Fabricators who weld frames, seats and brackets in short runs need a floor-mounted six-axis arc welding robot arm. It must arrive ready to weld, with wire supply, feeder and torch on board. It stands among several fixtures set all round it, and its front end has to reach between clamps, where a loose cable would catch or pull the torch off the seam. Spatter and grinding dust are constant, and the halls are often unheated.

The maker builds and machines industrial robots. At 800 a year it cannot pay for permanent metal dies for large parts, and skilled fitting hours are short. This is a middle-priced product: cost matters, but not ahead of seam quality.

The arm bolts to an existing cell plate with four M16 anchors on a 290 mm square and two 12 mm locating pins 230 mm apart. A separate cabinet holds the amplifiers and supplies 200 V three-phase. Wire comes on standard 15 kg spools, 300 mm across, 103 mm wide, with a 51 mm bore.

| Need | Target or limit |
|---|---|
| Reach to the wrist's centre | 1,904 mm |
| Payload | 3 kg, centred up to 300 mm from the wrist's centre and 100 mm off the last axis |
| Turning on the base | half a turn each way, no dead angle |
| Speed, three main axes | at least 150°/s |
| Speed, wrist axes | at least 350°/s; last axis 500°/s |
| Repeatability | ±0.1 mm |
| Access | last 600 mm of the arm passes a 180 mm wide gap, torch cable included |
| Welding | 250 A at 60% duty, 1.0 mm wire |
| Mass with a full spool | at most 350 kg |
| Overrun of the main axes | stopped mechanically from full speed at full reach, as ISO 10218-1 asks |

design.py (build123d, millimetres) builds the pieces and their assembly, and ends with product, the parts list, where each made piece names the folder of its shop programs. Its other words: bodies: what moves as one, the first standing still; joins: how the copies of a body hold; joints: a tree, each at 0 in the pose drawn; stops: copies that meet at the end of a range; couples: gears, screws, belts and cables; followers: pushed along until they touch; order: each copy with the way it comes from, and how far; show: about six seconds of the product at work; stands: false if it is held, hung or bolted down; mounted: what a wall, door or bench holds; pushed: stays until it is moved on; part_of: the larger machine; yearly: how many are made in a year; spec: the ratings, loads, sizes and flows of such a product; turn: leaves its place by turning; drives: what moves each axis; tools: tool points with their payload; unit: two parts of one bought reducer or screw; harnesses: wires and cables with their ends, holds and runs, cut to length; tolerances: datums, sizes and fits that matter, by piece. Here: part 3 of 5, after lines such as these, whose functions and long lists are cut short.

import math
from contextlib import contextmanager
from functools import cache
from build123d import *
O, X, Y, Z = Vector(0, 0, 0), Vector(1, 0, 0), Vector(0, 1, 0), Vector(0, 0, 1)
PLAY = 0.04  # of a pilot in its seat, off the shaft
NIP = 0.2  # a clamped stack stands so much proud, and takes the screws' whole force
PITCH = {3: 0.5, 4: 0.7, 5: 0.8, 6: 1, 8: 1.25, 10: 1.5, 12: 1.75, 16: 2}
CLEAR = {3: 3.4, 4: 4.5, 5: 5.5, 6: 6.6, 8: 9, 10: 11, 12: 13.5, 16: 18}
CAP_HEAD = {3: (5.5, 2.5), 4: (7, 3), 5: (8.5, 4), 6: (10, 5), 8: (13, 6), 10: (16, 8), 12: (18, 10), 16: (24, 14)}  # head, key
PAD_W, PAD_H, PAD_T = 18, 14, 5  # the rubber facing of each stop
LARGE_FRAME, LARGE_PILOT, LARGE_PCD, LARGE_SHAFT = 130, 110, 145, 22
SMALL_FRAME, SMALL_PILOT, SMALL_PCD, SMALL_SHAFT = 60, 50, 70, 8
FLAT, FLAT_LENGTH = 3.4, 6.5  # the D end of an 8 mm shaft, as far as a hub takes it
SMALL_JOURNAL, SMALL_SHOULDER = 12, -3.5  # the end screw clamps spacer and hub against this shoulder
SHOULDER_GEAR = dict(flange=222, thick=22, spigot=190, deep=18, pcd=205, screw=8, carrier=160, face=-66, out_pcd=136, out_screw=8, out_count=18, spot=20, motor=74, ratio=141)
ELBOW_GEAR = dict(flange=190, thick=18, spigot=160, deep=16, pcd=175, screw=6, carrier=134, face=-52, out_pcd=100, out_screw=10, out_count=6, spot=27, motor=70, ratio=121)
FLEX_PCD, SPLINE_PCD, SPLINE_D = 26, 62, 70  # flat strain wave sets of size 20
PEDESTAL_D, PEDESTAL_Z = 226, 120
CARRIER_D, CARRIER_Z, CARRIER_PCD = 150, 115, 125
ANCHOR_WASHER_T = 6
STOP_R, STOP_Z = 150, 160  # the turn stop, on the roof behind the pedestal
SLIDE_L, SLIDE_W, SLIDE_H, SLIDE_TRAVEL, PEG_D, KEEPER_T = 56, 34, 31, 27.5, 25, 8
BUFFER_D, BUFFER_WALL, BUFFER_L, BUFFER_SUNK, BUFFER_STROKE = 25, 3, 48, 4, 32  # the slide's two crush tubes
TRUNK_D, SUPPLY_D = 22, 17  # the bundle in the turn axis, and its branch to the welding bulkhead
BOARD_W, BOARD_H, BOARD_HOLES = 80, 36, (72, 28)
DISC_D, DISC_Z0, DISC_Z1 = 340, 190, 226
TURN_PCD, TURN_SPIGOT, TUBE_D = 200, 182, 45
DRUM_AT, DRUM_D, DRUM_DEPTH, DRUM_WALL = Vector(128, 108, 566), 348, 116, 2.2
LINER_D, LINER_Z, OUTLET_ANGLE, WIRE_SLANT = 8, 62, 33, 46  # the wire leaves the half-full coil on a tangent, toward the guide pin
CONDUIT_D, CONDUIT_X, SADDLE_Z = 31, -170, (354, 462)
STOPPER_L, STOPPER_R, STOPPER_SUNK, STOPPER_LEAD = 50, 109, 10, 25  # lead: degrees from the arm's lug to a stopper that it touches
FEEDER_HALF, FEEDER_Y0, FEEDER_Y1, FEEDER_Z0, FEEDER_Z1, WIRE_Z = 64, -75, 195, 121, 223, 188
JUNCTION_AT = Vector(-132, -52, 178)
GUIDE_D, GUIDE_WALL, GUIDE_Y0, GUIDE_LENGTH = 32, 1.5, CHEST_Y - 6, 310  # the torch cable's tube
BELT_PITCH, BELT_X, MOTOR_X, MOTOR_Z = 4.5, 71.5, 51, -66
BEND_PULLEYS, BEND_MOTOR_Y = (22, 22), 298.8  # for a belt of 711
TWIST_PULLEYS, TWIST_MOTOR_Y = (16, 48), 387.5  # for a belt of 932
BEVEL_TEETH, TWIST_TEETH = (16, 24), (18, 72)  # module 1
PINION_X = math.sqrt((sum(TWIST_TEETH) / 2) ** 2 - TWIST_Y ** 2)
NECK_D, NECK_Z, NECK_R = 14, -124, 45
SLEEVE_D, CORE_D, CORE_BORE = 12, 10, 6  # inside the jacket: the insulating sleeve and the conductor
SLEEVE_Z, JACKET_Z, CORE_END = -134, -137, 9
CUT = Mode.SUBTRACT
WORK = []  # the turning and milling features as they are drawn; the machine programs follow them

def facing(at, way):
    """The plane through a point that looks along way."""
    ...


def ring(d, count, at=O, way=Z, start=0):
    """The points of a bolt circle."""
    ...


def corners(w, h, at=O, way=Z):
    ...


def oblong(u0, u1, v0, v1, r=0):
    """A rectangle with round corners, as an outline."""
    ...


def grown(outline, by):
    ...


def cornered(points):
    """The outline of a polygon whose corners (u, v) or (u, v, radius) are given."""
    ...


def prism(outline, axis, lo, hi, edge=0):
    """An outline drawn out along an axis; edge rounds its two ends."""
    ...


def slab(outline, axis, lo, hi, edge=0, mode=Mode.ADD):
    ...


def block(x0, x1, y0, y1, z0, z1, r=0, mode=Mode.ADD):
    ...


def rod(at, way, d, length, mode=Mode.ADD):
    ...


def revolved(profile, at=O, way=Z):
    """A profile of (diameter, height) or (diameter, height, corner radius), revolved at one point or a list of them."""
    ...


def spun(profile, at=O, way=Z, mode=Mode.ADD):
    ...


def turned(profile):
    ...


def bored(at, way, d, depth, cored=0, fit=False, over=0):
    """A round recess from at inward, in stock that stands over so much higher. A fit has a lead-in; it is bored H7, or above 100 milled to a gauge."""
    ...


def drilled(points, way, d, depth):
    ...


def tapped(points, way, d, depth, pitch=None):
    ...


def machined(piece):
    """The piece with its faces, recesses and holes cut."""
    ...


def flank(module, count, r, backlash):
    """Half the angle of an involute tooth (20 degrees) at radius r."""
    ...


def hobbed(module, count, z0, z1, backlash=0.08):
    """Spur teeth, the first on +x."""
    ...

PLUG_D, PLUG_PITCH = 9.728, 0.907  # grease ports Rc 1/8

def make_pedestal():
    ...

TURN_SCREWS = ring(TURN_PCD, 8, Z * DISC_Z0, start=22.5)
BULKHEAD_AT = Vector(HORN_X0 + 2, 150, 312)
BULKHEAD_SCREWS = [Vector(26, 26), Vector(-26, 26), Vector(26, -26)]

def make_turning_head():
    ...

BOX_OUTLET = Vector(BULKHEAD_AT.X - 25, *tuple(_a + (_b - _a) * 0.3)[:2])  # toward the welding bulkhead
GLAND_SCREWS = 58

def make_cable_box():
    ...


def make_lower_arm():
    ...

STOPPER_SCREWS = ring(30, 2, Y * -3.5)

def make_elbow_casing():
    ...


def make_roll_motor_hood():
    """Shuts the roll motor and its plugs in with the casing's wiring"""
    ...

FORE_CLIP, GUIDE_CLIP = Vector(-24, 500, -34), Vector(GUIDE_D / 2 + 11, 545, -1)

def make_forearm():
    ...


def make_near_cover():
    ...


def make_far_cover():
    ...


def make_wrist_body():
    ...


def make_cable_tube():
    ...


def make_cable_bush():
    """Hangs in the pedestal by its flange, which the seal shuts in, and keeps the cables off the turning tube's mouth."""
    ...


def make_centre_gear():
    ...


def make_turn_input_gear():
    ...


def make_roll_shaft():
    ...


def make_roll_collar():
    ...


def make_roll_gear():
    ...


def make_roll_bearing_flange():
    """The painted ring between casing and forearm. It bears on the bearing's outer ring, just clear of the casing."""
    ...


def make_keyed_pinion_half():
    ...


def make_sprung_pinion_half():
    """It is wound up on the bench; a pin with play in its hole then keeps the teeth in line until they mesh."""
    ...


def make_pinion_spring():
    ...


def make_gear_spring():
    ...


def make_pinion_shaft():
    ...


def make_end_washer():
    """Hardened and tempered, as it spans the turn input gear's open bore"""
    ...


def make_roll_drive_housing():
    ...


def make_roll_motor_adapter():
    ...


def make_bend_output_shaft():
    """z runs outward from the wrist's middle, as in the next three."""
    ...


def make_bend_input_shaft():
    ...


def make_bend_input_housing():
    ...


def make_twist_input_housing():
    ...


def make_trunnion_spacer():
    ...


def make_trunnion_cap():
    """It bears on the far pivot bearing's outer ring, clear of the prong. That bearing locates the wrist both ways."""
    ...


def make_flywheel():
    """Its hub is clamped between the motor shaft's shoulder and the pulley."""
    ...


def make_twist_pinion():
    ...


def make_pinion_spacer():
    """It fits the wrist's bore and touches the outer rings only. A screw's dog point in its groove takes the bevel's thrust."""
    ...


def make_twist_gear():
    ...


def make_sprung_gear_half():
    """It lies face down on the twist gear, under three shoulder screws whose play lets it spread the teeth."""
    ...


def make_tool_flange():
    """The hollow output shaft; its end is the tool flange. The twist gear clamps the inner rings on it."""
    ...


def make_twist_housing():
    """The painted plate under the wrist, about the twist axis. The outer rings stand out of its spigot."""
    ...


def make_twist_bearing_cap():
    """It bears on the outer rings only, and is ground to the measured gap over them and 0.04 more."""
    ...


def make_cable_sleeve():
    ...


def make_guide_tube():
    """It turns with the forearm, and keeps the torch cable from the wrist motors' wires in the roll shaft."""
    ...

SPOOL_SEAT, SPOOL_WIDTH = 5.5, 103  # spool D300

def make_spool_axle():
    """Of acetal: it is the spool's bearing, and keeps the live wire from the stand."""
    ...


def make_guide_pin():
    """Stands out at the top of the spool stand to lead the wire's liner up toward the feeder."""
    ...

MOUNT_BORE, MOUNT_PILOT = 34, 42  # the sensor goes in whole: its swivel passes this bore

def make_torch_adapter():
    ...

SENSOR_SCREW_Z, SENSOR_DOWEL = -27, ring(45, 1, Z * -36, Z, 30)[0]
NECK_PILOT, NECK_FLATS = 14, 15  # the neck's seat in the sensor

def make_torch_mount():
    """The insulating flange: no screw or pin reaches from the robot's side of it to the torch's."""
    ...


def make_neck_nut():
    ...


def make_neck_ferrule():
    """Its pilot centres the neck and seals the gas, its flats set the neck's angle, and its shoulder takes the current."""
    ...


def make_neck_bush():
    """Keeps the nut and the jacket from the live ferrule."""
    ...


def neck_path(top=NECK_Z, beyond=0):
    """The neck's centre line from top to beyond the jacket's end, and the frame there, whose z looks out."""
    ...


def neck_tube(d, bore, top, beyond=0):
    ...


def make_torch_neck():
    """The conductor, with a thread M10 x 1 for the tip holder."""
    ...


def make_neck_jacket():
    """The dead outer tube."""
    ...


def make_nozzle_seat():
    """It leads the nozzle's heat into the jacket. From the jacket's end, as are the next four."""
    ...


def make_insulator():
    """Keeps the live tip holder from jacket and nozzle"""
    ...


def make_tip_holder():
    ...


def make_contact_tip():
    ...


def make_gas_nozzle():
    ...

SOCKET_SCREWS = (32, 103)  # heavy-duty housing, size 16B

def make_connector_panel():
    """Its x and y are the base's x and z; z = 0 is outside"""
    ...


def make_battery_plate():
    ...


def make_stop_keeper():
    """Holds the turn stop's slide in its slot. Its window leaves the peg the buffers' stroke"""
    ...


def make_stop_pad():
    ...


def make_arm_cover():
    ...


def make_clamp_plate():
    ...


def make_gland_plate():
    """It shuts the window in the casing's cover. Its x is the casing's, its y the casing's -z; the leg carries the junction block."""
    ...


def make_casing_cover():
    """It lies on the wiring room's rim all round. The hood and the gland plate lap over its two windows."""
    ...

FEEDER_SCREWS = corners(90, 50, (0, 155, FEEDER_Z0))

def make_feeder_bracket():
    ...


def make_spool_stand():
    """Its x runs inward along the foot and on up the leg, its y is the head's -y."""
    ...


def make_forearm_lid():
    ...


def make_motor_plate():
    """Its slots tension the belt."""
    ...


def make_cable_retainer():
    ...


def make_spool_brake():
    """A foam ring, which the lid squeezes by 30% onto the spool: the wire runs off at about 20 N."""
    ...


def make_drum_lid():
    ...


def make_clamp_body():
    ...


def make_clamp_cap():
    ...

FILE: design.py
def make_elbow_stopper():
    """Sunk in a slot of the casing, it carries the pad that meets the lug on the lower arm."""
    height = STOPPER_SUNK + 2 + PAD_H
    with BuildPart() as p:
        outline = oblong((PLAY - STOPPER_L) / 2, (STOPPER_L - PLAY) / 2, -PAD_W / 2, PAD_W / 2, 1)
        WORK.append(dict(kind="block", outline=outline, z0=0, z1=height))
        slab(outline, "z", 0, height)
        bored([v + Z * height for v in STOPPER_SCREWS], Z, 8, height - 8)
        drilled([v + Z * 8 for v in STOPPER_SCREWS], Z, CLEAR[4], 8.5)
    return machined(p)


def make_stop_slide():
    """The dog under the head pushes it to the far end of its slot, so that one stop allows half a turn each way"""
    height = SLIDE_H - 0.3
    with BuildPart() as p:
        outline = oblong(-SLIDE_L / 2, SLIDE_L / 2, 0.15 - SLIDE_W / 2, SLIDE_W / 2 - 0.15, 3)
        WORK.append(dict(kind="block", outline=outline, z0=0, z1=height))
        slab(outline, "z", 0, height)
        bored(Z * height, Z, PEG_D, SLIDE_H, fit=True)
        for way in (X, -X):
            bored(way * SLIDE_L / 2 + Z * SLIDE_H / 2, way, BUFFER_D + 0.2, BUFFER_SUNK, fit=True)  # with room for glue
    return machined(p)


def make_stop_peg():
    """Quenched and tempered, to bear a buffer's peak force"""
    d, length = PEG_D + 0.06, DISC_Z0 - 4 - STOP_Z + SLIDE_H
    with BuildPart() as p:
        turned([(0, 0), (d - 1.5, 0), (d, 2), (d, length - 1), (d - 2, length), (0, length)])
    return p.part


def make_stop_buffer():
    """In an overrun it folds up, stops the robot from full reach and speed, and is then renewed"""
    with BuildPart() as p:
        rod(O, Z, BUFFER_D, BUFFER_L + BUFFER_SUNK)
        rod(O, Z, BUFFER_D - 2 * BUFFER_WALL, BUFFER_L + BUFFER_SUNK, mode=CUT)
    return p.part


def drum_form(inset, depth):
    """The drum's outside, or with an inset the tool that it is formed over."""
    return [(0, inset), (250 - inset / 3, inset, 20), (272 - inset / 3, 3.5 + inset, 20), (DRUM_D - 12 - 2 * inset, 4 + inset, 16 - inset), (DRUM_D - 2 * inset + (depth - DRUM_DEPTH) / 9, depth), (0, depth)]


DRUM_OUTLET, OUTLET_WAY = (v.rotate(Axis.Z, OUTLET_ANGLE) for v in (Vector(171, 0, LINER_Z), Vector(18, 0, -1).normalized()))
WIRE_WAY = Z.rotate(Axis.Y, -WIRE_SLANT)


def make_spool_drum():
    with BuildPart() as p:
        spun(drum_form(0, DRUM_DEPTH))
        spun(drum_form(DRUM_WALL, DRUM_DEPTH + 1), mode=CUT)
        drilled(ring(34, 3), -Z, CLEAR[8], 4)
        tapped([DRUM_OUTLET], OUTLET_WAY, 20, 7, 1.5)  # the wire's outlet
    return machined(p)


def make_battery_board():
    with BuildPart() as p:
        slab(oblong(-BOARD_W / 2, BOARD_W / 2, -BOARD_H / 2, BOARD_H / 2), "z", 0, 1.6)
        rod(corners(*BOARD_HOLES), Z, 3.2, 2, mode=CUT)
    return p.part


# ---------------------------------------------------------------- bought parts, to their catalogue sizes

def hexagon(across):
    return [(v.X, v.Y, 0) for v in ring(across / math.cos(math.pi / 6), 6)]


def octagon(across, corner):
    a, b = across / 2, across / 2 - corner
    return cornered([(a, -b, 3), (a, b, 3), (b, a, 3), (-b, a, 3), (-a, b, 3), (-a, -b, 3), (-b, -a, 3), (b, -a, 3)])


def make_round(profile):
    with BuildPart() as p:
        spun(profile)
    return p.part


def make_ring(bore, outside, width):
    return make_round([(bore, 0), (outside, 0), (outside, width), (bore, width)])


def make_screw(d, length, button=False):
    head, key = (1.9 * d, 0.625 * d) if button else CAP_HEAD[d]
    top = 0.55 * d if button else d
    crown = [(head, 0.1 * d), (1.55 * d, 0.36 * d), (0.8 * d, top)] if button else [(head, 0.9 * d), (head - 0.2 * d, d)]
    with BuildPart() as p:
        spun([(0, -length), (0.8 * d, -length), (d, 0.1 * d - length), (d, 0), (head, 0), *crown, (0, top)])
        slab(hexagon(key), "z", 0.45 * top, d + 1, mode=CUT)
    return p.part


def make_headless(d, length, key):
    with BuildPart() as p:
        spun([(0, -length), (0.8 * d, -length), (d, 0.1 * d - length), (d, 0), (0, 0)])
        slab(hexagon(key), "z", -0.45 * d, 1, mode=CUT)
    return p.part


def make_dog_screw():
    with BuildPart() as p:
        add(make_headless(4, 4, 2))
        rod(Z * -4, -Z, 2.5, 2)
    return p.part


def make_shoulder_screw():
    with BuildPart() as p:
        spun([(0, -7), (3, -7), (3, 0), (3.98, 0), (3.98, 5), (7, 5), (7, 8), (0, 8)])
        slab(hexagon(2), "z", 6, 9, mode=CUT)
    return p.part


def make_dowel(d, length):
    return make_round([(0, 0), (0.8 * d, 0), (d, 0.1 * d), (d, length - 0.1 * d), (0.8 * d, length), (0, length)])


def make_o_ring(bore, cord):
    with BuildPart() as p:
        Torus((bore + cord) / 2, cord / 2)
    return p.part


def make_seal(bore, outside, width):
    """The open side, with the lip, is up."""
    gap = outside - bore
    return make_round([(bore + 0.2 * gap, 0), (outside, 0), (outside, width), (outside - 0.3 * gap, width), (outside - 0.3 * gap, 1.5), (bore + 0.45 * gap, 1.5),
                       (bore + 0.35 * gap, width - 1), (bore, width - 1), (bore, width - 2)])


def make_key():
    with BuildPart() as p:
        block(-3, 3, -8, 8, 0, 6)
    return p.part


def make_standoff():
    with BuildPart() as p:
        slab(hexagon(5.5), "z", 0, 10)
        rod(O, -Z, 3, 3)
        rod(Z * 10, -Z, 3, 7, mode=CUT)
    return p.part


def make_eye_bolt():
    with BuildPart() as p:
        spun([(0, -20.5), (12, -20.5), (12, 0), (30, 0), (28, 6), (18, 10), (0, 10)])
        add(Solid.make_torus(21, 6, facing(Z * 28, Y)))
    return p.part


def clip_loop(d):
    """The middle of a clamp's loop."""
    return Vector(-d / 2 - 8, 0, d / 2 + 2)


def make_p_clip(d, loop):
    """Its screw is on z; what it holds runs along y, through the point loop."""
    with BuildPart() as p:
        rod(loop - Y * 6, Y, d + 4, 12)
        block(loop.X, 6, -6, 6, 0, 2.5)
        rod(loop - Y * 7, Y, d, 14, mode=CUT)
        rod(O, Z, 5.3, 3, mode=CUT)
    return p.part


def make_grommet(bore, hole, wall):
    return make_round([(bore, -wall - 2), (hole + 1, -wall - 2), (hole + 2.5, -wall), (hole, -wall), (hole, 0), (hole + 5, 0), (hole + 5, 2, 1), (bore, 2, 1)])


def make_gas_coupling():
    with BuildPart() as p:
        spun([(0, -24), (12, -24), (12, 0), (14, 0), (14, 16), (0, 16)])
        slab(hexagon(17), "z", -6, 0)
        rod(Z * -24, Z, 4, 40, mode=CUT)
    return p.part


def make_gland(slant, reach):
    """A fitting for the conduit: straight with a flange, or slanted toward +x with a thread M32 x 1.5."""
    way = Z.rotate(Axis.Y, slant)
    with BuildPart() as p:
        spun([(0, -20), (34, -20), (34, reach - 20), (39, reach - 18), (39, reach, 2), (0, reach)], O, way)
        block(-60, 60, -60, 60, -60, 0, mode=CUT)
        if slant:
            spun([(0, -9), (32, -9), (32, 0), (39, 0), (39, 5), (0, 5)])
        else:
            slab([(0, 0, 21), (GLAND_SCREWS / 2, 0, 8), (0, 0, 21), (-GLAND_SCREWS / 2, 0, 8)], "z", 0, 8)
            rod(ring(GLAND_SCREWS, 2), Z, CLEAR[5], 8, mode=CUT)
        Sphere(12.7, mode=CUT)
        rod(O, -Z, 25, 10, mode=CUT)
        spun([(0, 0), (25, 0), (25, reach - 16), (CONDUIT_D, reach - 16), (CONDUIT_D, reach + 1), (0, reach + 1)], O, way, CUT)
    return p.part


def make_back_nut(d, across):
    with BuildPart() as p:
        slab(hexagon(across), "z", -4, 0)
        rod(O, -Z, d, 4, mode=CUT)
    return p.part


POWER_PLUG, ENCODER_PLUG, DRESS_PLUG = (34, 36, 42, 23), (24, 46, 32, 17), (39, 28, 34, 30)  # across, rise, reach, thread
BARREL_FLOOR, COUPLING, JUNCTION_SOCKET = -10, 6, Vector(-78, -30, 2)


def make_elbow_plug(d, rise, reach, thread):
    """Stands on z = 0 and turns toward +x."""
    with BuildPart() as p:
        r = d / 2 + 0.5
        path = Wire([Edge.make_line(O, Z * (rise - r)), Edge.make_tangent_arc(Z * (rise - r), Z, (r, 0, rise)), Edge.make_line((r, 0, rise), (reach, 0, rise))])
        sweep(Face(Wire.make_circle(d / 2 - 2)), path)
        spun([(0, 0), (thread, 0), (thread, -COUPLING), (d, -COUPLING), (d, min(14, rise - r - 1), 1), (0, min(14, rise - r - 1))])
        spun([(0, r + 3), (d, r + 3, 1), (d, reach, 1), (0, reach)], Z * rise, X)
    return p.part


def make_dress_elbow():
    """Stands on z = 0; its barrel takes the conduit from +x."""
    d, rise, reach, thread = DRESS_PLUG
    with BuildPart() as p:
        spun([(0, -COUPLING), (thread, -COUPLING), (thread, 0), (d + 6, 0), (d + 6, 4, 1), (d - 8, 4), (d - 8, rise), (0, rise)])
        spun([(0, -d / 2), (d, -d / 2, d / 2 - 2), (d, reach, 1), (0, reach)], Z * rise, X)
        spun([(0, reach), (CONDUIT_D + 3, reach), (CONDUIT_D + 1, BARREL_FLOOR, 6), (0, BARREL_FLOOR)], Z * rise, X, CUT)
    return p.part


# Servomotors: the flange lies on z = 0, the shaft points down, the sockets look along -y.
LARGE = dict(frame=LARGE_FRAME, corner=38, flange=12, pilot=(LARGE_PILOT, 6), pcd=LARGE_PCD, screw=8, journal=25, drum=64, brake=32, encoder=28, cap=100, socket=8, mouths=(POWER_PLUG[3], ENCODER_PLUG[3]))
SMALL = dict(frame=SMALL_FRAME, corner=17, flange=6, pilot=(SMALL_PILOT, 3), pcd=SMALL_PCD, screw=4, journal=SMALL_JOURNAL, drum=28, brake=24, encoder=20, cap=56, socket=4, mouths=(16, 18))
MOTORS = {"Large": dict(LARGE, stack=100), "Medium": dict(LARGE, stack=84), "Small": dict(SMALL, stack=44)}
LARGE_END, SMALL_END = -58, -22
SPACER_LENGTH = SMALL_SHOULDER - SMALL_END - FLAT_LENGTH


def sockets(m):
    """The mouths of a motor's power and encoder sockets."""
    return Vector(0, -m["frame"] / 2 - m["socket"], m["stack"] + m["brake"] * 0.4), Vector(0, -m["cap"] / 2 - m["socket"], m["stack"] + m["brake"] + m["encoder"] / 2)


def make_stator(m):
    half = m["frame"] / 2
    with BuildPart() as p:
        slab(oblong(-half, half, -half, half, half / 4.5), "z", 0, m["flange"])
        slab(octagon(m["frame"] - 1, m["corner"]), "z", 0, m["stack"])
        rod(O, -Z, m["pilot"][0] - PLAY, m["pilot"][1])
        spun([(0, -7), (m["journal"] + 0.1, -7), (m["journal"] + 0.1, m["flange"]), (m["drum"] + 1, m["flange"]), (m["drum"] + 1, m["stack"] - m["flange"]),
              (m["journal"] + 0.1, m["stack"] - m["flange"]), (m["journal"] + 0.1, m["stack"]), (0, m["stack"])], mode=CUT)
        rod(ring(m["pcd"], 4, start=45), Z, CLEAR[m["screw"]], m["flange"], mode=CUT)
    return p.part


def make_brake(m):
    mouth = sockets(m)[0]
    with BuildPart() as p:
        slab(octagon(m["frame"] - 3, m["corner"] - 1), "z", m["stack"], m["stack"] + m["brake"], 1.5)
        rod(mouth, Y, m["mouths"][0], 14)
        rod(O, Z, m["journal"] + 0.4, 200, mode=CUT)
    return p.part


def make_encoder(m):
    z, mouth = m["stack"] + m["brake"], sockets(m)[1]
    with BuildPart() as p:
        spun([(m["journal"] + 1, z), (m["cap"], z), (m["cap"] - 1, z + m["encoder"], m["cap"] / 25), (0, z + m["encoder"]), (0, z + 12), (m["journal"] + 1, z + 12)])
        rod(mouth, Y, m["mouths"][1], 14)
    return p.part


def d_end(z, way):
    """The flat and the centre thread at the end of an 8 mm shaft. The flat's step stays clear of the hub."""
    block(FLAT, 5, -5, 5, *sorted((z, z - way * (FLAT_LENGTH + 0.5))), mode=CUT)
    rod(Z * z, Z * -way, 4, 9, mode=CUT)


def make_rotor(m):
    lo, hi, tail = m["flange"] + 0.1, m["stack"] - m["flange"] - 0.1, m["stack"] + m["brake"] + 10
    large = m["frame"] == LARGE_FRAME
    end = [(0, LARGE_END), (LARGE_SHAFT - PLAY / 2, LARGE_END), (LARGE_SHAFT - PLAY / 2, -10), (m["journal"], -10)] if large else [(0, SMALL_END), (SMALL_SHAFT, SMALL_END), (SMALL_SHAFT, SMALL_SHOULDER), (m["journal"], SMALL_SHOULDER)]
    with BuildPart() as p:
        spun([*end, (m["journal"], lo), (m["drum"], lo), (m["drum"], hi), (m["journal"], hi), (m["journal"], tail), (0, tail)])
        if large:
            block(7, 13.5, -3, 3, LARGE_END + 3, -14)
            rod(Z * LARGE_END, Z, 6, 17, mode=CUT)
        else:
            d_end(SMALL_END, -1)
    return p.part


def d_bore(d, flat, z0, z1):
    add(prism([(0, 0, d / 2)], "z", z0, z1) & prism(oblong(-d, flat, -d, d), "z", z0, z1), mode=CUT)


# Cycloidal reducers; their discs, pins and cranks are not drawn.
def main_bearings(g):
    return g["face"] + 28, g["deep"] - 13


def make_reducer_case(g):
    with BuildPart() as p:
        spun([(g["carrier"] + 0.2, g["face"] + 24), (g["spigot"] - 1, g["face"] + 24), (g["spigot"] - 1, -g["thick"]), (g["flange"], -g["thick"]), (g["flange"], 0),
              (g["spigot"] - PLAY, 0), (g["spigot"] - PLAY, g["deep"]), (g["carrier"] + 0.2, g["deep"])])
        rod([Z * z for z in main_bearings(g)], Z, g["carrier"] + 14, 10, mode=CUT)
        rod(ring(g["pcd"], 16), -Z, CLEAR[g["screw"]], g["thick"], mode=CUT)
    return p.part


def make_reducer_carrier(g):
    with BuildPart() as p:
        spun([(0, g["face"]), (g["carrier"] - PLAY, g["face"]), (g["carrier"] - PLAY, g["deep"]), (38, g["deep"]), (38, -2), (22.2, -2), (22.2, g["face"] + 9), (0, g["face"] + 9)])
        spun([(g["carrier"] - 14.1, -0.05), (200, -0.05), (200, 10.05), (g["carrier"] - 14.1, 10.05)], [Z * z for z in main_bearings(g)], mode=CUT)
        rod(ring(g["out_pcd"], g["out_count"], Z * g["face"]), Z, g["out_screw"], 20, mode=CUT)
    return p.part


def make_input_gear(g, screw):
    end = g["motor"] + LARGE_END + 13 - screw
    with BuildPart() as p:
        spun([(CLEAR[6], end), (22, end), (22, 0), (36, 0), (36, g["motor"] - 10), (LARGE_SHAFT, g["motor"] - 10), (LARGE_SHAFT, 8), (CLEAR[6], 8)])
        block(0, 13.8, -3, 3, 8, g["motor"], mode=CUT)
        hobbed(1.25, 15, end, end + 14)
        spun([(21.25, end), (23, end), (23, end + 14), (21.25, end + 14)], mode=CUT)
    return p.part


TURN_BEARINGS, CENTRE_GEAR_Z = (138, 178), 210


def make_turn_case():
    """The painted band between pedestal and head."""
    with BuildPart() as p:
        spun([(CARRIER_D + 0.2, PEDESTAL_Z + 2), (217, PEDESTAL_Z + 2), (218, DISC_Z0), (TURN_SPIGOT - PLAY, DISC_Z0), (TURN_SPIGOT - PLAY, DISC_Z0 + 5.5), (CARRIER_D + 0.2, DISC_Z0 + 5.5)])
        rod([Z * z for z in TURN_BEARINGS], Z, CARRIER_D + 14, 10, mode=CUT)
        spun([(0, 0), (CLEAR[10], 0), (CLEAR[10], 56), (21, 56), (21, 70), (0, 70)], TURN_SCREWS, -Z, CUT)
    return p.part


def make_turn_carrier():
    with BuildPart() as p:
        spun([(60.2, CARRIER_Z), (CARRIER_D - PLAY, CARRIER_Z), (CARRIER_D - PLAY, 197.9), (60.2, 197.9), (60.2, 132.1), (66, 132.1), (66, 123.9), (60.2, 123.9)])
        spun([(CARRIER_D - 14.1, -0.05), (200, -0.05), (200, 10.05), (CARRIER_D - 14.1, 10.05)], [Z * z for z in TURN_BEARINGS], mode=CUT)
        rod(ring(CARRIER_PCD, 9, Z * CARRIER_Z), Z, 10, 20, mode=CUT)
    return p.part


def make_turn_sleeve():
    with BuildPart() as p:
        spun([(48, 124), (65, 124), (65, 132), (60, 132), (60, 198), (84, 198), (84, CENTRE_GEAR_Z), (56 - PLAY, CENTRE_GEAR_Z), (56 - PLAY, 222), (48, 222)])
        rod(ring(70, 6, Z * CENTRE_GEAR_Z), -Z, 5, 11, mode=CUT)
    return p.part


# Flat strain wave sets: the flexspline's hub stands on z = 0.
def make_flexspline():
    with BuildPart() as p:
        spun([(16, 0), (35, 0), (35, 1), (51, 1), (51, 15.5), (49.6, 15.5), (49.6, 1.7), (35, 1.7), (35, 3), (16, 3)])
        rod(ring(FLEX_PCD, 6), Z, CLEAR[4], 3, mode=CUT)
        rod(ring(FLEX_PCD, 3, start=30), Z, 4, 3, mode=CUT)  # sold as pilot holes, and drawn as reamed
    return p.part


def make_circular_spline(hole, stepped):
    face = [(58, 9.5), (58, 10.1), (SPLINE_D - PLAY, 10.1)] if stepped else [(SPLINE_D - PLAY, 9.5)]
    with BuildPart() as p:
        spun([(51.2, 9.5), *face, (SPLINE_D - PLAY, 15.5), (51.2, 15.5)])
        rod(ring(SPLINE_PCD, 6), Z, hole, 16, mode=CUT)
    return p.part


def make_wave_generator(bore, flat, boss, recess):
    with BuildPart() as p:
        rod(Z * 9, Z, 49.4, FLAT_LENGTH)
        rod(Z * 9, -Z, 18, boss)
        if recess:
            rod(Z * (9 + FLAT_LENGTH), -Z, 19, recess, mode=CUT)
        d_bore(bore, flat, 7, 16)
    return p.part


def pulley_radius(count):
    return count * BELT_PITCH / (2 * math.pi) - 0.38


def make_pulley(count):
    """z is the distance from the forearm's middle."""
    r, z = pulley_radius(count), BELT_X
    with BuildPart() as p:
        rod(Z * (z - 4), Z, 2 * r, 8)
        rod(ring(2 * r - 0.4, count), Z, 2.6, 80, mode=CUT)
        rod([Z * (z - 5), Z * (z + 4)], Z, 2 * r + 5, 1)
        rod(Z * (z + 1.5 + NIP), Z, 14, 4, mode=CUT)
        d_bore(SMALL_SHAFT, FLAT, z - 6, z + 2)
    return p.part


def make_belt(counts, motor_y):
    """Its teeth are left off"""
    loop = [(motor_y, MOTOR_Z, pulley_radius(counts[0])), (0, 0, pulley_radius(counts[1]))]
    with BuildPart() as p:
        slab(grown(loop, 1.3), "x", -3, 3)
        slab(loop, "x", -3, 3, mode=CUT)
    return p.part

def bevel_teeth(count, mate):
    """Straight bevel teeth of module 1 with their apex at the origin. The lapped pair has 0.02 of backlash: 1.4 minutes of arc at the flange."""
    cone, reach = math.atan2(count, mate), math.hypot(count, mate) / 2
    spur = count / math.cos(cone)
    side = [(flank(1, spur, spur / 2 + h, 0.01) / math.cos(cone), math.tan(cone + math.atan(h / reach))) for h in (-1.25, -0.4, 0.3, 0.95)]
    tooth = [(-a, r) for a, r in side] + side[::-1]
    rim = [Vector(r * math.cos(a + 2 * math.pi * k / count), r * math.sin(a + 2 * math.pi * k / count), 1) for k in range(count) for a, r in tooth]
    heel = lambda h, f=1: (f * (count + 2 * h * math.cos(cone)), f * (mate / 2 - h * math.sin(cone)))
    add(Solid.make_loft([Wire.make_polygon([v * z for v in rim]) for z in (mate / 5, mate / 2 + 2.5)], True))
    spun([(0, heel(-2, 0.72)[1]), heel(-2, 0.72), heel(1.5, 0.72), heel(1.5), heel(-2), (0, heel(-2)[1])], mode=Mode.INTERSECT)


def make_bevel_wheel():
    with BuildPart() as p:
        bevel_teeth(*BEVEL_TEETH[::-1])
        rod(Z * 8, Z, 13.5, 8)
        d_bore(SMALL_SHAFT, FLAT, 0, 17)
        rod(Z * 13, X, 3, 8, mode=CUT)
    return p.part


def make_bevel_pinion():
    """Cut on its shaft."""
    with BuildPart() as p:
        bevel_teeth(*BEVEL_TEETH)
        spun([(0, 12), (10.4, 12), (10.4, 52 - PINION_X), (SMALL_SHAFT, 52 - PINION_X), (SMALL_SHAFT, 73 - PINION_X), (0, 73 - PINION_X)])
        d_end(73 - PINION_X, 1)
    return p.part


def make_socket_housing():
    """Lever-locked, size 16B; z = 0 is the panel, and it stands out toward -z."""
    with BuildPart() as p:
        slab(oblong(-21.5, 21.5, -56.5, 56.5, 5), "z", -4, 0)
        slab(oblong(-21, 21, -46, 46, 5), "z", -28, -4)
        rod((-25, 0, -14), X, 8, 50)
        for x in (-25, 23):
            slab([(0, -14, 7), (39, -40, 5)], "x", x, x + 2)
        rod((-25, 39, -40), X, 8, 50)
        block(-17, 17, -42, 42, -29, 1, mode=CUT)
        rod(corners(*SOCKET_SCREWS), -Z, CLEAR[4], 5, mode=CUT)
    return p.part


def make_socket_insert():
    with BuildPart() as p:
        block(-17, 17, -42, 42, -22, 14)
        rod([Vector(x, y, -22) for x in range(-12, 13, 8) for y in range(-36, 37, 8)], Z, 2.6, 8, mode=CUT)
    return p.part


def make_user_socket():
    with BuildPart() as p:
        slab(oblong(-15, 15, -15, 15, 3), "z", -3, 0)
        rod(O, -Z, 22, 18)
        rod(O, -Z, 18, 18, mode=CUT)
        rod(corners(22, 22), -Z, CLEAR[3], 4, mode=CUT)
    return p.part


def make_battery():
    with BuildPart() as p:
        slab(oblong(-39, 39, -9, 9, 3), "z", 0, 2)
        slab(oblong(-10, 10, 1, 21, 6), "x", -29, 29)
        rod(ring(70, 2), Z, CLEAR[3], 3, mode=CUT)
    return p.part


BULKHEAD_INLET = Vector(-44, BULKHEAD_AT.Z - BOX_OUTLET.Z, BULKHEAD_AT.X - BOX_OUTLET.X)


def make_bulkhead():
    """The welding cable, gas hose and control wires come from the base into the gland on its side; the dress pack plugs into its front."""
    with BuildPart() as p:
        slab(oblong(-32, 32, -32, 32, 5), "z", 0, 5)
        slab(octagon(56, 13), "z", 5, 44, 2)
        spun([(0, 0), (25, 0, 3), (25, 30), (0, 30)], BULKHEAD_INLET, X)
        rod(BULKHEAD_INLET, X, SUPPLY_D, 3, mode=CUT)  # its terminals are left out
        rod(Z * 44, -Z, DRESS_PLUG[3], 9, mode=CUT)
        rod(BULKHEAD_SCREWS, Z, CLEAR[5], 5, mode=CUT)
    return p.part


def make_junction():
    """In the casing's frame, about the point where its duct passes the bracket."""
    with BuildPart() as p:
        slab(cornered([(0, -35, 2), (0, 30, 2), (-86, 36, 6), (-104, 5, 14), (-96, -32, 14)]), "y", -30, 30, 1.5)
        rod(O, X, 32, -FEEDER_HALF - JUNCTION_AT.X)
        rod(corners(38, 44, O, X), -X, 5, 11, mode=CUT)
        rod(JUNCTION_SOCKET, Y, DRESS_PLUG[3], 9, mode=CUT)
    return p.part


FEED_ROLLS, FEEDER_SOCKET = corners(34, 27.2, (-6, 40, WIRE_Z), X), Vector(0, FEEDER_Y0, WIRE_Z)
FEEDER_INLET = Vector(0, FEEDER_Y1 + 22, WIRE_Z)


# The torch cable has the same insulated plug at both ends, slim enough to be drawn through wrist, guide tube and casing.
# Its hollow pin takes current, gas and liner, and two contacts beside it the shock sensor's circuit. z = 0 is the socket's mouth
TORCH_PLUG_D, TORCH_PLUG_L, TORCH_THREAD, TORCH_FACE = 26, 16, 24, -10
POWER_PIN_D, POWER_PIN_END, POWER_SOCKET_D, POWER_SOCKET_Z = 12, -33, 17, -17
SENSOR_CONTACTS = ring(18, 2, Z * (TORCH_FACE - 5))
SWIVEL_Z = 50  # the sensor's socket, above the flange
FEEDER_MOUTH = Location(facing(FEEDER_SOCKET, -Y))


def make_torch_plug_body():
    """Its screw ring is drawn as one with it"""
    with BuildPart() as p:
        spun([(POWER_PIN_D, TORCH_FACE), (TORCH_THREAD, TORCH_FACE), (TORCH_THREAD, 0), (TORCH_PLUG_D, 0), (TORCH_PLUG_D, TORCH_PLUG_L, 1), (5, TORCH_PLUG_L), (5, 8), (POWER_PIN_D, 8)])
        rod(SENSOR_CONTACTS, Z, 2, 15, mode=CUT)
    return p.part


def torch_socket():
    """The room in a socket's insulator for the plug and the brass sleeve that takes its pin."""
    with BuildPart() as p:
        spun([(0, POWER_PIN_END - 5), (POWER_SOCKET_D, POWER_PIN_END - 5), (POWER_SOCKET_D, POWER_SOCKET_Z), (POWER_PIN_D + 0.4, POWER_SOCKET_Z), (POWER_PIN_D + 0.4, TORCH_FACE - 0.5),
              (TORCH_THREAD, TORCH_FACE - 0.5), (TORCH_THREAD, 0), (0, 0)])
        rod([v - Z for v in SENSOR_CONTACTS], Z, 2, 8)
    return p.part


def make_feeder_frame():
    socket = FEEDER_MOUTH * torch_socket()
    with BuildPart() as p:
        slab(oblong(-FEEDER_HALF, FEEDER_HALF, FEEDER_Z0, FEEDER_Z1, 3), "y", FEEDER_Y0, FEEDER_Y1)
        block(-70, 70, FEEDER_Y0 + 42, FEEDER_Y1 - 12, FEEDER_Z0 + 14, FEEDER_Z1, mode=CUT)
        rod(FEEDER_SCREWS, Z, 6, 13, mode=CUT)
        add(socket, mode=CUT)
        rod(FEEDER_SOCKET, Y, 6, FEEDER_Y1 - FEEDER_Y0, mode=CUT)  # the wire runs straight through
    return p.part


def make_feeder_hood():
    with BuildPart() as p:
        slab(oblong(4 - FEEDER_HALF, FEEDER_HALF - 4, FEEDER_Z0, FEEDER_Z1 - 3, 5), "y", FEEDER_Y0 + 42, FEEDER_Y1 - 12)
        slab(oblong(6 - FEEDER_HALF, FEEDER_HALF - 6, FEEDER_Z0, FEEDER_Z1 - 5, 3), "y", FEEDER_Y0, FEEDER_Y1, mode=CUT)
        block(-70, 70, FEEDER_Y0, FEEDER_Y1, FEEDER_Z0 - 1, FEEDER_Z0 + 14, mode=CUT)
    return p.part


def make_feeder_drive():
    with BuildPart() as p:
        block(6, 30, -10, 90, FEEDER_Z0 + 14, FEEDER_Z1 - 7)
        rod((32, 60, 168), Y, 50, 115)
        spun([(0, -0.5), (26, -0.5), (26, 11), (10, 11), (10, 14), (0, 14)], FEED_ROLLS, X)
        for y in (-10, 76):
            block(-6, 6, y, y + 14, WIRE_Z - 6, WIRE_Z + 6)
        rod(FEEDER_SOCKET + Y * (5 - POWER_PIN_END), Y, 6, 28)
        rod(FEEDER_SOCKET, Y, 2, FEEDER_Y1 - FEEDER_Y0, mode=CUT)
    return p.part


def make_feeder_inlet():
    """Clamps the liner, and leads the wire on to the rolls. Its z runs along the wire, from the mouth."""
    length = FEEDER_INLET.Y - 90
    with BuildPart() as p:
        spun([(4, 0), (24, 0, 1), (24, 22), (6, 22), (6, length), (2, length), (2, 12)])
        rod((0, 10, 10), Y, 5, 10)
    return p.part


def make_feeder_knob():
    with BuildPart() as p:
        spun([(0, 0), (12, 0), (12, 3), (18, 4), (18, 10, 2), (0, 10)])
        rod(ring(21, 6), Z, 6, 11, mode=CUT)
    return p.part


def make_sensor_body():
    with BuildPart() as p:
        spun([(16.1, -21), (MOUNT_BORE - PLAY, -21), (MOUNT_BORE - PLAY, -36), (55, -36), (56, -37), (56, -40), (54, -41), (56, -42), (56, -46), (44, -46), (44, -66), (5, -66), (5, -60.2),
              (20.2, -60.2), (20.2, -55.8), (16.1, -55.8)])
        rod(SENSOR_DOWEL, -Z, 4, 7, mode=CUT)
    return p.part


def make_sensor_collar():
    """The swivel's insulator, and the torch cable's socket. Its narrow band is a push fit in the cable sleeve."""
    socket = Pos(0, 0, SWIVEL_Z) * torch_socket()
    with BuildPart() as p:
        spun([(16, -20.5), (22, -20.5), (22, 7), (32.1, 7), (32.1, 11), (31.6, 13), (31.6, SWIVEL_Z - 1), (30, SWIVEL_Z), (0, SWIVEL_Z), (0, 20), (16, 20)])
        add(socket, mode=CUT)
    return p.part


def make_sensor_socket():
    with BuildPart() as p:
        spun([(5, -98), (19, -98), (19, NECK_Z), (NECK_PILOT + 0.8, NECK_Z), (NECK_PILOT + 0.8, -120), (NECK_PILOT, -119), (NECK_PILOT, -110.5), (5, -110.5)])
        block(-NECK_FLATS / 2, NECK_FLATS / 2, -10, 10, NECK_Z, -120, mode=CUT)
    return p.part


def make_liner_coupling():
    with BuildPart() as p:
        rod(Z * -3.5, WIRE_WAY, 16, 32)
        block(-40, 40, -20, 20, -20, 1, mode=CUT)
        spun([(0, -7), (20, -7), (20, 0), (24, 0), (24, 3), (0, 3)])
        spun([(0, -9), (6, -9), (2, 12), (2, 33), (0, 33)], Z * -3.5, WIRE_WAY, CUT)
    return p.part


def make_neck_liner():
    """Leads the wire from the torch cable's liner to the contact tip; the gas passes the flats of its nipple. The coil is drawn as a tube"""
    with BuildPart() as p:
        add(neck_tube(3, 1.5, SWIVEL_Z + POWER_PIN_END - 2, 15.8))
        nipple = revolved([(2.6, -11), (CORE_BORE + 0.08, -11), (CORE_BORE + 0.08, -3), (2.6, -3)], Z * NECK_Z)[0]
        add(nipple & prism(oblong(-1.7, 1.7, -6, 6), "z", NECK_Z - 12, NECK_Z))
    return p.part


def make_star_knob():
    with BuildPart() as p:
        spun([(0, -16), (8, -16), (8, 0), (20, 0), (20, 8), (40, 11), (40, 22, 3), (0, 22)])
        rod(ring(46, 6), Z, 13, 23, mode=CUT)
    return p.part


# ---------------------------------------------------------------- the list of pieces

BLUE, BLACK, YELLOW_ZINC = "#1275d6 paint", "black paint", "#c9b56b zinc steel"
IRON, A356, AL, GEAR_STEEL, SHAFT_STEEL = "ductile iron", "aluminium A356", "aluminium 6061-T6", "case-hardening steel 16MnCr5", "alloy steel 42CrMo4"
DC01, S235, C45, POM = "steel DC01", "mild steel S235", "steel C45", "acetal (POM)"
PIECES, SHAPES = {}, {}  # each piece's entry in product, and the function that builds it


def made(material, finish, *makers):
    for maker in makers:
        folder = maker.__name__.removeprefix("make_")
        name = folder.replace("_", " ").capitalize()
        PIECES[name], SHAPES[name] = {"folder": folder, "material": material, "finish": finish}, maker


def bought(name, sold_as, finish, maker, *sizes, **more):
    PIECES[name], SHAPES[name] = {"bought": sold_as, "finish": finish, **more}, lambda: maker(*sizes)
    return name


def threads(points, way, d, depth, male=False, pitch=None):
    return [{"male": male, "d": d, "pitch": pitch or PITCH[d], "from": v, "to": v + way * depth} for v in points]


made(IRON, BLUE, make_pedestal, make_turning_head)
made(A356, BLUE, make_cable_box, make_lower_arm, make_elbow_casing, make_forearm, make_near_cover, make_far_cover, make_wrist_body, make_roll_motor_hood)  # the foundry's T6 treatment is not listed
made(GEAR_STEEL, "steel", make_centre_gear, make_turn_input_gear, make_roll_gear, make_keyed_pinion_half, make_sprung_pinion_half, make_twist_pinion, make_twist_gear, make_sprung_gear_half)
made(SHAFT_STEEL, "steel", make_roll_shaft, make_pinion_shaft, make_bend_output_shaft, make_bend_input_shaft, make_twist_input_housing, make_cable_tube)
made(SHAFT_STEEL, "blackened steel", make_tool_flange)
made(C45, "steel", make_roll_collar, make_flywheel, make_trunnion_spacer, make_pinion_spacer)
made(C45, BLUE, make_roll_bearing_flange, make_elbow_stopper)
made(AL, "aluminium", make_roll_drive_housing, make_roll_motor_adapter, make_bend_input_housing, make_neck_nut)
made(AL, BLUE, make_twist_housing)
made(AL, "#b3261e anodised aluminium", make_torch_adapter)
made(AL, "black anodised aluminium", make_guide_pin)
made(DC01, BLUE, make_battery_plate, make_arm_cover, make_casing_cover, make_forearm_lid)
made(S235, BLUE, make_connector_panel, make_gland_plate, make_cable_retainer)
made(S235, "zinc steel", make_clamp_plate, make_feeder_bracket, make_motor_plate, make_trunnion_cap)
made(C45, "steel", make_end_washer)
made(S235, "steel", make_twist_bearing_cap)
made(S235, BLACK, make_spool_stand)
made("spring steel", "steel", make_pinion_spring, make_gear_spring)
made(POM, "black plastic", make_clamp_body, make_clamp_cap, make_cable_sleeve, make_cable_bush, make_guide_tube, make_spool_axle)
made("ABS", "black plastic", make_spool_drum, make_drum_lid)
made("foam", "black rubber", make_spool_brake)
made("rubber NBR", "black rubber", make_stop_pad)
made("phenolic laminate", "black plastic", make_torch_mount)
made("PPS-GF40", "black plastic", make_insulator, make_neck_bush)
made("brass C360", "brass", make_tip_holder, make_neck_ferrule)
made("brass C360", "blackened brass", make_nozzle_seat)
made("stainless steel 304", "stainless steel", make_neck_jacket)
made("copper", "copper", make_torch_neck, make_contact_tip, make_gas_nozzle)
made("FR4", "green", make_battery_board)
made(SHAFT_STEEL, "blackened steel", make_stop_slide, make_stop_peg)
made("structural steel S355", BLUE, make_stop_keeper)
made("aluminium 6063-T6", "aluminium", make_stop_buffer)
NECK_END = neck_path(NECK_Z, CORE_END)[1]
PIECES["Torch neck"]["threads"] = threads([NECK_END.origin], -NECK_END.z_dir, CORE_D, CORE_END, True, 1)
PIECES["Tip holder"]["threads"] = threads([Z * 2], Z, CORE_D, 9, pitch=1) + threads([Z * 23], -Z, 6, 11)
PIECES["Nozzle seat"]["threads"] = threads([Z * -0.2], -Z, 18, 8.8, True, 1)
PIECES["Gas nozzle"]["threads"] = threads([Z * -11], Z, 18, 13, pitch=1)
PIECES["Contact tip"]["threads"] = threads([Z * 21], -Z, 6, 5, True)

for size, sold_as, grams in (("Large", "AC servomotor 1.75 kW 200 V 12 A, 8.3 N m at 2000 rpm, 4500 rpm at most, with shaft seal, 24 V spring brake and absolute encoder", (5200, 2000, 1500, 300)),
                             ("Medium", "AC servomotor 1.1 kW 200 V 7.8 A, 5.4 N m at 2000 rpm, 4500 rpm at most, with shaft seal, 24 V spring brake and absolute encoder", (4100, 1600, 1500, 300)),
                             ("Small", "flat AC servomotor 100 W 200 V 0.9 A, 0.32 N m at 3000 rpm, 6000 rpm at most, with shaft seal, 24 V spring brake and absolute encoder", (350, 130, 200, 60))):
    end = threads([Z * SMALL_END], Z, 4, 9) if size == "Small" else threads([Z * LARGE_END], Z, 6, 17)
    mouths = [] if size == "Small" else [threads([v], Y, d, 8, True, 1)[0] for v, d in zip(sockets(MOTORS[size]), LARGE["mouths"])]
    bought(f"{size} motor stator", sold_as, BLACK, make_stator, MOTORS[size], material="steel", grams=grams[0])
    bought(f"{size} motor rotor", sold_as, "steel", make_rotor, MOTORS[size], material="steel", grams=grams[1], threads=end)
    bought(f"{size} motor brake", sold_as, BLACK, make_brake, MOTORS[size], material="steel", grams=grams[2], threads=mouths[:1])
    bought(f"{size} motor encoder", sold_as, "black plastic", make_encoder, MOTORS[size], material="plastic", grams=grams[3], threads=mouths[1:])

for joint, g, screw, sold_as, grams in (("Shoulder", SHOULDER_GEAR, 75, "cycloidal reducer, size 100 with the robot maker's flanges, 141 to 1, 1000 N m", (4700, 7300, 350, 400)),
                                        ("Elbow", ELBOW_GEAR, 60, "cycloidal reducer, size 40 with the robot maker's flanges, 121 to 1, 412 N m", (3400, 5000, 270, 360))):
    bought(f"{joint} reducer case", sold_as, "steel", make_reducer_case, g, material="steel", grams=grams[0])
    bought(f"{joint} reducer carrier", sold_as, "steel", make_reducer_carrier, g, material="steel", grams=grams[1], threads=threads(ring(g["out_pcd"], g["out_count"], Z * g["face"]), Z, g["out_screw"], 20))
    bought(f"{joint} main bearing", sold_as, "steel", make_ring, g["carrier"] - 14, g["carrier"] + 14, 10, material="steel", grams=grams[2])
    bought(f"{joint} input gear", sold_as, "steel", make_input_gear, g, screw, material="steel", grams=grams[3])
sold_as = "hollow cycloidal reducer, size 50 with the robot maker's flanges, 32.54 to 1, 490 N m"
bought("Turn reducer case", sold_as, BLUE, make_turn_case, material="steel", grams=7000)
bought("Turn reducer carrier", sold_as, "steel", make_turn_carrier, material="steel", grams=6100, threads=threads(ring(CARRIER_PCD, 9, Z * CARRIER_Z), Z, 10, 20))
bought("Turn main bearing", sold_as, "steel", make_ring, CARRIER_D - 14, CARRIER_D + 14, 10, material="steel", grams=320)
bought("Turn reducer sleeve", sold_as, "steel", make_turn_sleeve, material="steel", grams=900, threads=threads(ring(70, 6, Z * CENTRE_GEAR_Z), -Z, 5, 11))

for joint, ratio, *hub in (("Roll", 50, SMALL_SHAFT, FLAT, NIP, 0), ("Bend", 80, 12, 5.2, 1, 1)):
    sold_as = f"strain wave reducer, flat component set 20, {ratio} to 1"
    tapped_holes = {"threads": threads(ring(SPLINE_PCD, 6, Z * 15.5), -Z, 3, 5.4)} if joint == "Bend" else {}
    bought(f"{joint} flexspline", sold_as, "steel", make_flexspline, material="steel", grams=30)
    bought(f"{joint} circular spline", sold_as, "steel", make_circular_spline, 3 if tapped_holes else CLEAR[3], joint == "Bend", material="steel", grams=60, **tapped_holes)
    bought(f"{joint} wave generator", sold_as, "steel", make_wave_generator, *hub, material="steel", grams=45)

for count in {*BEND_PULLEYS, *TWIST_PULLEYS}:
    bought(f"Pulley {count} teeth", f"timing pulley S4.5M, {count} teeth, 6 mm belt, D bore 8", "aluminium", make_pulley, count, material="aluminium", grams=round(count * count / 23))
bought("Bend belt", "timing belt S4.5M, 6 wide, endless, 711 long", "black rubber", make_belt, BEND_PULLEYS, BEND_MOTOR_Y, material="rubber", grams=12, flexible=True)
bought("Twist belt", "timing belt S4.5M, 6 wide, endless, 932 long", "black rubber", make_belt, TWIST_PULLEYS, TWIST_MOTOR_Y, material="rubber", grams=16, flexible=True)
bought("Bevel wheel", "hardened bevel gear, module 1, 24 teeth, D bore 8, lapped with its pinion", "steel", make_bevel_wheel, material="steel", grams=14, threads=threads([Vector(6.7, 0, 13)], -X, 3, 3.3))
bought("Bevel pinion", "hardened bevel pinion shaft, module 1, 16 teeth, lapped with its gear", "steel", make_bevel_pinion, material="steel", grams=16, threads=threads([Z * (73 - PINION_X)], -Z, 4, 9))
bought("Pinion key", "parallel key DIN6885 B 6 x 6 x 16", "steel", make_key, material="steel", grams=4.5)
bought("Spring pin", "coiled spring pin ISO8750 4 x 12", "blackened steel", make_ring, 2.5, 4, 12, material="spring steel", grams=0.7)
bought("Shoulder screw", "shoulder screw 4 x 5, thread M3", "blackened steel", make_shoulder_screw, material="steel", grams=1.7, threads=threads([O], -Z, 3, 7, True))
bought("Neck O-ring", "ORING 11.5x1.5", "black rubber", make_o_ring, 11.5, 1.5, material="rubber FKM")
bought("Set screw M3", "ISO4026 M3x3", "blackened steel", make_headless, 3, 3, 1.5)
bought("Set screw M4", "ISO4026 M4x16", "zinc steel", make_headless, 4, 16, 2)
bought("Set screw M4x12", "ISO4026 M4x12", "zinc steel", make_headless, 4, 12, 2)
bought("Dog point screw", "set screw with dog point ISO4028 M4x6", "blackened steel", make_dog_screw, material="steel", grams=0.4, threads=threads([O], -Z, 4, 4, True))
bought("Wrist grease plug", "ISO4026 M6x6", BLUE, make_headless, 6, 6, 3)
bought("Wrist vent plug", "ISO4026 M6x6", YELLOW_ZINC, make_headless, 6, 6, 3)
for name in ("Grease plug", "Access plug"):
    bought(name, "taper screw plug DIN906 R1/8, hexagon socket 5", BLUE, make_headless, PLUG_D, 8, 5, material="steel", grams=4, threads=threads([O], -Z, PLUG_D, 8, True, PLUG_PITCH))
bought("Shaft washer", "large washer ISO7093 M4", "zinc steel", make_ring, 4.3, 12, 1, material="steel", grams=1)
bought("Bearing spacer", "ground spacer ring 8 x 11 x 4, picked to match the housing's shoulder", "steel", make_ring, 8.1, 11, 4, material="steel", grams=1.4)
bought("Bevel spacer", "ground spacer ring 8 x 11 x 7, picked to set the mesh", "steel", make_ring, 8.1, 11, 7, material="steel", grams=2.4)
bought("Motor spacer", "hardened and ground inner ring 8 x 12 x 12", "steel", make_ring, SMALL_SHAFT + PLAY / 2, SMALL_JOURNAL, SPACER_LENGTH, material="bearing steel", grams=5.9)
bought("Pulley shim", "shim ring 8 x 11 x 0.5", "steel", make_ring, 8.1, 11, 0.5, material="steel", grams=0.17)
bought("Clamp washer", "small washer ISO7092 M6", "blackened steel", make_ring, 6.4, 11, 1.6, material="steel", grams=0.8)
bought("Collar washer", "ISO7089 M6", "blackened steel", make_ring, 6.4, 12, 1.6)
bought("Shoulder washer", "ISO7089 M8", BLUE, make_ring, 8.4, 16, 1.6)
bought("Elbow washer", "hardened heavy washer DIN7349 M10, 25 x 4", BLUE, make_ring, 10.5, 25, 4, material="steel", grams=12.7)
bought("Anchor washer", "thick hardened washer 17 x 30 x 6", YELLOW_ZINC, make_ring, 17, 30, ANCHOR_WASHER_T, material="steel", grams=23)
bought("Eye bolt", "eye bolt DIN580 M12, 340 kg", BLUE, make_eye_bolt, material="steel", grams=180, threads=threads([O], -Z, 12, 20.5, True))
bought("Tube clip", "cushioned loop clamp 32 with a centre tab, for a screw M5", "zinc steel", make_p_clip, GUIDE_D, Y * GUIDE_CLIP.Y - GUIDE_CLIP, material="steel", grams=20)
bought("Standoff", "male-female hexagon standoff M3 x 10 + 3, brass", "brass", make_standoff, material="brass", grams=2, threads=threads([O], -Z, 3, 3, True) + threads([Z * 10], -Z, 3, 7))
bought("Battery pack", "lithium battery pack 3.6 V 2.7 Ah, primary, fused, in its holder", "grey plastic", make_battery, material="plastic", grams=40)
for name, sold_as in (("Encoder", "heavy-duty connector 16B, 40 sockets 10 A, lever-locked (1BC)"), ("Power", "heavy-duty connector 16B, 40 pins 16 A 500 V and a leading earth contact, lever-locked (2BC)")):
    bought(f"{name} connector housing", sold_as, "grey paint", make_socket_housing, material="aluminium", grams=160)
    bought(f"{name} connector insert", sold_as, "grey plastic", make_socket_insert, material="plastic", grams=90)
bought("User connector housing", "round flange connector, 8 pins, codable", "nickel", make_user_socket, material="brass", grams=25)
bought("User connector insert", "round flange connector, 8 pins, codable", "black plastic", make_round, [(0, -12), (18, -12), (18, 10), (0, 10)], material="plastic", grams=8)
PIN_COLLAR = [(14, -10), (20, -10), (20, -4), (14, -4)]
sold_as = "insulated panel plug for a welding cable of 50 mm2, 400 A"
bought("Welding inlet body", sold_as, "black plastic", make_round, [(14, -22), (34, -22), (38, 0), (32, 0), (32, 14), (20, 14), (20, 24), (14, 24), *PIN_COLLAR[::-1]], material="PA6", grams=30, threads=threads([O], Z, 32, 14, True, 1.5))
bought("Welding inlet pin", sold_as, "brass", make_round, [(0, -42), (11, -42), (13, -41), (13, -22), (14, -22), *PIN_COLLAR, (14, 24), (0, 24)], material="brass", grams=80)
bought("Gas coupling", "quick coupling for shielding gas, M14 x 1, with push-in fitting 6", "brass", make_gas_coupling, material="brass", grams=40, threads=threads([O], Z, 14, 16, True, 1))
GLAND_REACH, SLANT_REACH, SLANT = 22, 42, 35
bought("Straight gland", "flanged conduit fitting NW23, straight", "black plastic", make_gland, 0, GLAND_REACH, material="PA6", grams=40)
bought("Slanted gland", "conduit fitting NW23, angled, M32 x 1.5", "black plastic", make_gland, SLANT, SLANT_REACH, material="PA6", grams=50, threads=threads([O], -Z, 32, 9, True, 1.5))
bought("Gland nut", "thin brass back nut M32 x 1.5", "nickel", make_back_nut, 32, 36, material="brass", grams=11, threads=threads([O], -Z, 32, 4, pitch=1.5))
bought("Power plug", "angled motor plug M23, 6 pins", "nickel", make_elbow_plug, *POWER_PLUG, material="zinc", grams=120, threads=threads([O], -Z, POWER_PLUG[3], COUPLING, pitch=1))
bought("Encoder plug", "angled encoder plug M17, 7 pins", "nickel", make_elbow_plug, *ENCODER_PLUG, material="zinc", grams=60, threads=threads([O], -Z, ENCODER_PLUG[3], COUPLING, pitch=1))
bought("Dress pack elbow", "angled welding central connector for conduit NW23, 350 A", "black plastic", make_dress_elbow, material="PA6", grams=180, threads=threads([O], -Z, DRESS_PLUG[3], COUPLING, True, 1))
bought("Dress pack plug", "straight welding central connector for conduit NW23, 350 A", "black plastic", make_round, [(0, -COUPLING), (DRESS_PLUG[3], -COUPLING), (DRESS_PLUG[3], 0), (45, 0), (45, 10), (39, 11), (39, 44), (CONDUIT_D + 3, 44), (CONDUIT_D + 1, 3), (0, 3)], material="PA6", grams=140,
       threads=threads([O], -Z, DRESS_PLUG[3], COUPLING, True, 1))
sold_as = "insulated torch cable plug with screw ring M24 x 1: hollow power pin 350 A and two signal contacts"
bought("Torch cable plug", sold_as, "black plastic", make_torch_plug_body, material="PPS-GF40", grams=17, threads=threads([O], -Z, TORCH_THREAD, -TORCH_FACE, True, 1))
bought("Torch plug power pin", sold_as, "brass", make_round, [(5, POWER_PIN_END), (POWER_PIN_D - 2, POWER_PIN_END), (POWER_PIN_D, POWER_PIN_END + 1), (POWER_PIN_D, 8), (5, 8)], material="brass", grams=32)
bought("Torch plug signal pin", sold_as, "brass", make_dowel, 2, 15, material="brass", grams=0.4)
bought("Welding bulkhead", "bulkhead box for welding current, gas and control, 350 A", "black plastic", make_bulkhead, material="PA6", grams=350, threads=threads([Z * 44], -Z, DRESS_PLUG[3], 9, pitch=1))
bought("Junction block", "side junction of the wire feeder for current, gas and control, 350 A", "black plastic", make_junction, material="PA6", grams=500, threads=threads(corners(38, 44, O, X), -X, 5, 11) + threads([JUNCTION_SOCKET], Y, DRESS_PLUG[3], 9, pitch=1))
sold_as = "MIG feed unit with gear motor 42 V 90 W and gas solenoid"
bought("Feeder frame", sold_as, "black plastic", make_feeder_frame, material="PA6", grams=1100, threads=threads(FEEDER_SCREWS, Z, 6, 13) + threads([FEEDER_SOCKET], Y, TORCH_THREAD, 0.5 - TORCH_FACE, pitch=1))
POWER_SOCKET = [(POWER_SOCKET_D, POWER_PIN_END - 5), (POWER_SOCKET_D, POWER_SOCKET_Z), (POWER_PIN_D, POWER_SOCKET_Z), (POWER_PIN_D, POWER_PIN_END - 0.5), (5, POWER_PIN_END - 0.5)]
bought("Feeder socket", sold_as, "brass", make_round, [*POWER_SOCKET, (5, POWER_PIN_END - 5)], material="brass", grams=24)
bought("Feeder hood", sold_as, "#8f8a70 plastic", make_feeder_hood, material="PC", grams=160)
bought("Feeder drive", sold_as, "aluminium", make_feeder_drive, material="aluminium", grams=2470)
bought("Feeder inlet", sold_as, "black plastic", make_feeder_inlet, material="PA6", grams=15)
bought("Feeder knob", sold_as, "#b3261e plastic", make_feeder_knob, material="PA6", grams=3)
bought("Wire spool", "welding wire 1.0 mm, 15 kg on spool D300", "copper", make_round,
       [(51.5, 0), (300, 0), (300, 5), (286, 5), (286, 98), (300, 98), (300, SPOOL_WIDTH), (51.5, SPOOL_WIDTH)], material="steel", grams=15700)
bought("Liner coupling", "angled bulkhead coupling M20 x 1.5 for a wire liner", "black plastic", make_liner_coupling, material="PA6", grams=9, threads=threads([O], -Z, 20, 7, True, 1.5))
bought("Coupling nut", "thin back nut M20 x 1.5", "black plastic", make_back_nut, 20, 24, material="PA6", grams=0.9, threads=threads([O], -Z, 20, 4, pitch=1.5))
bought("Neck liner", "wound steel neck liner 3 x 1.5 with push-in nipple", "steel", make_neck_liner, material="steel", grams=11, flexible=True)
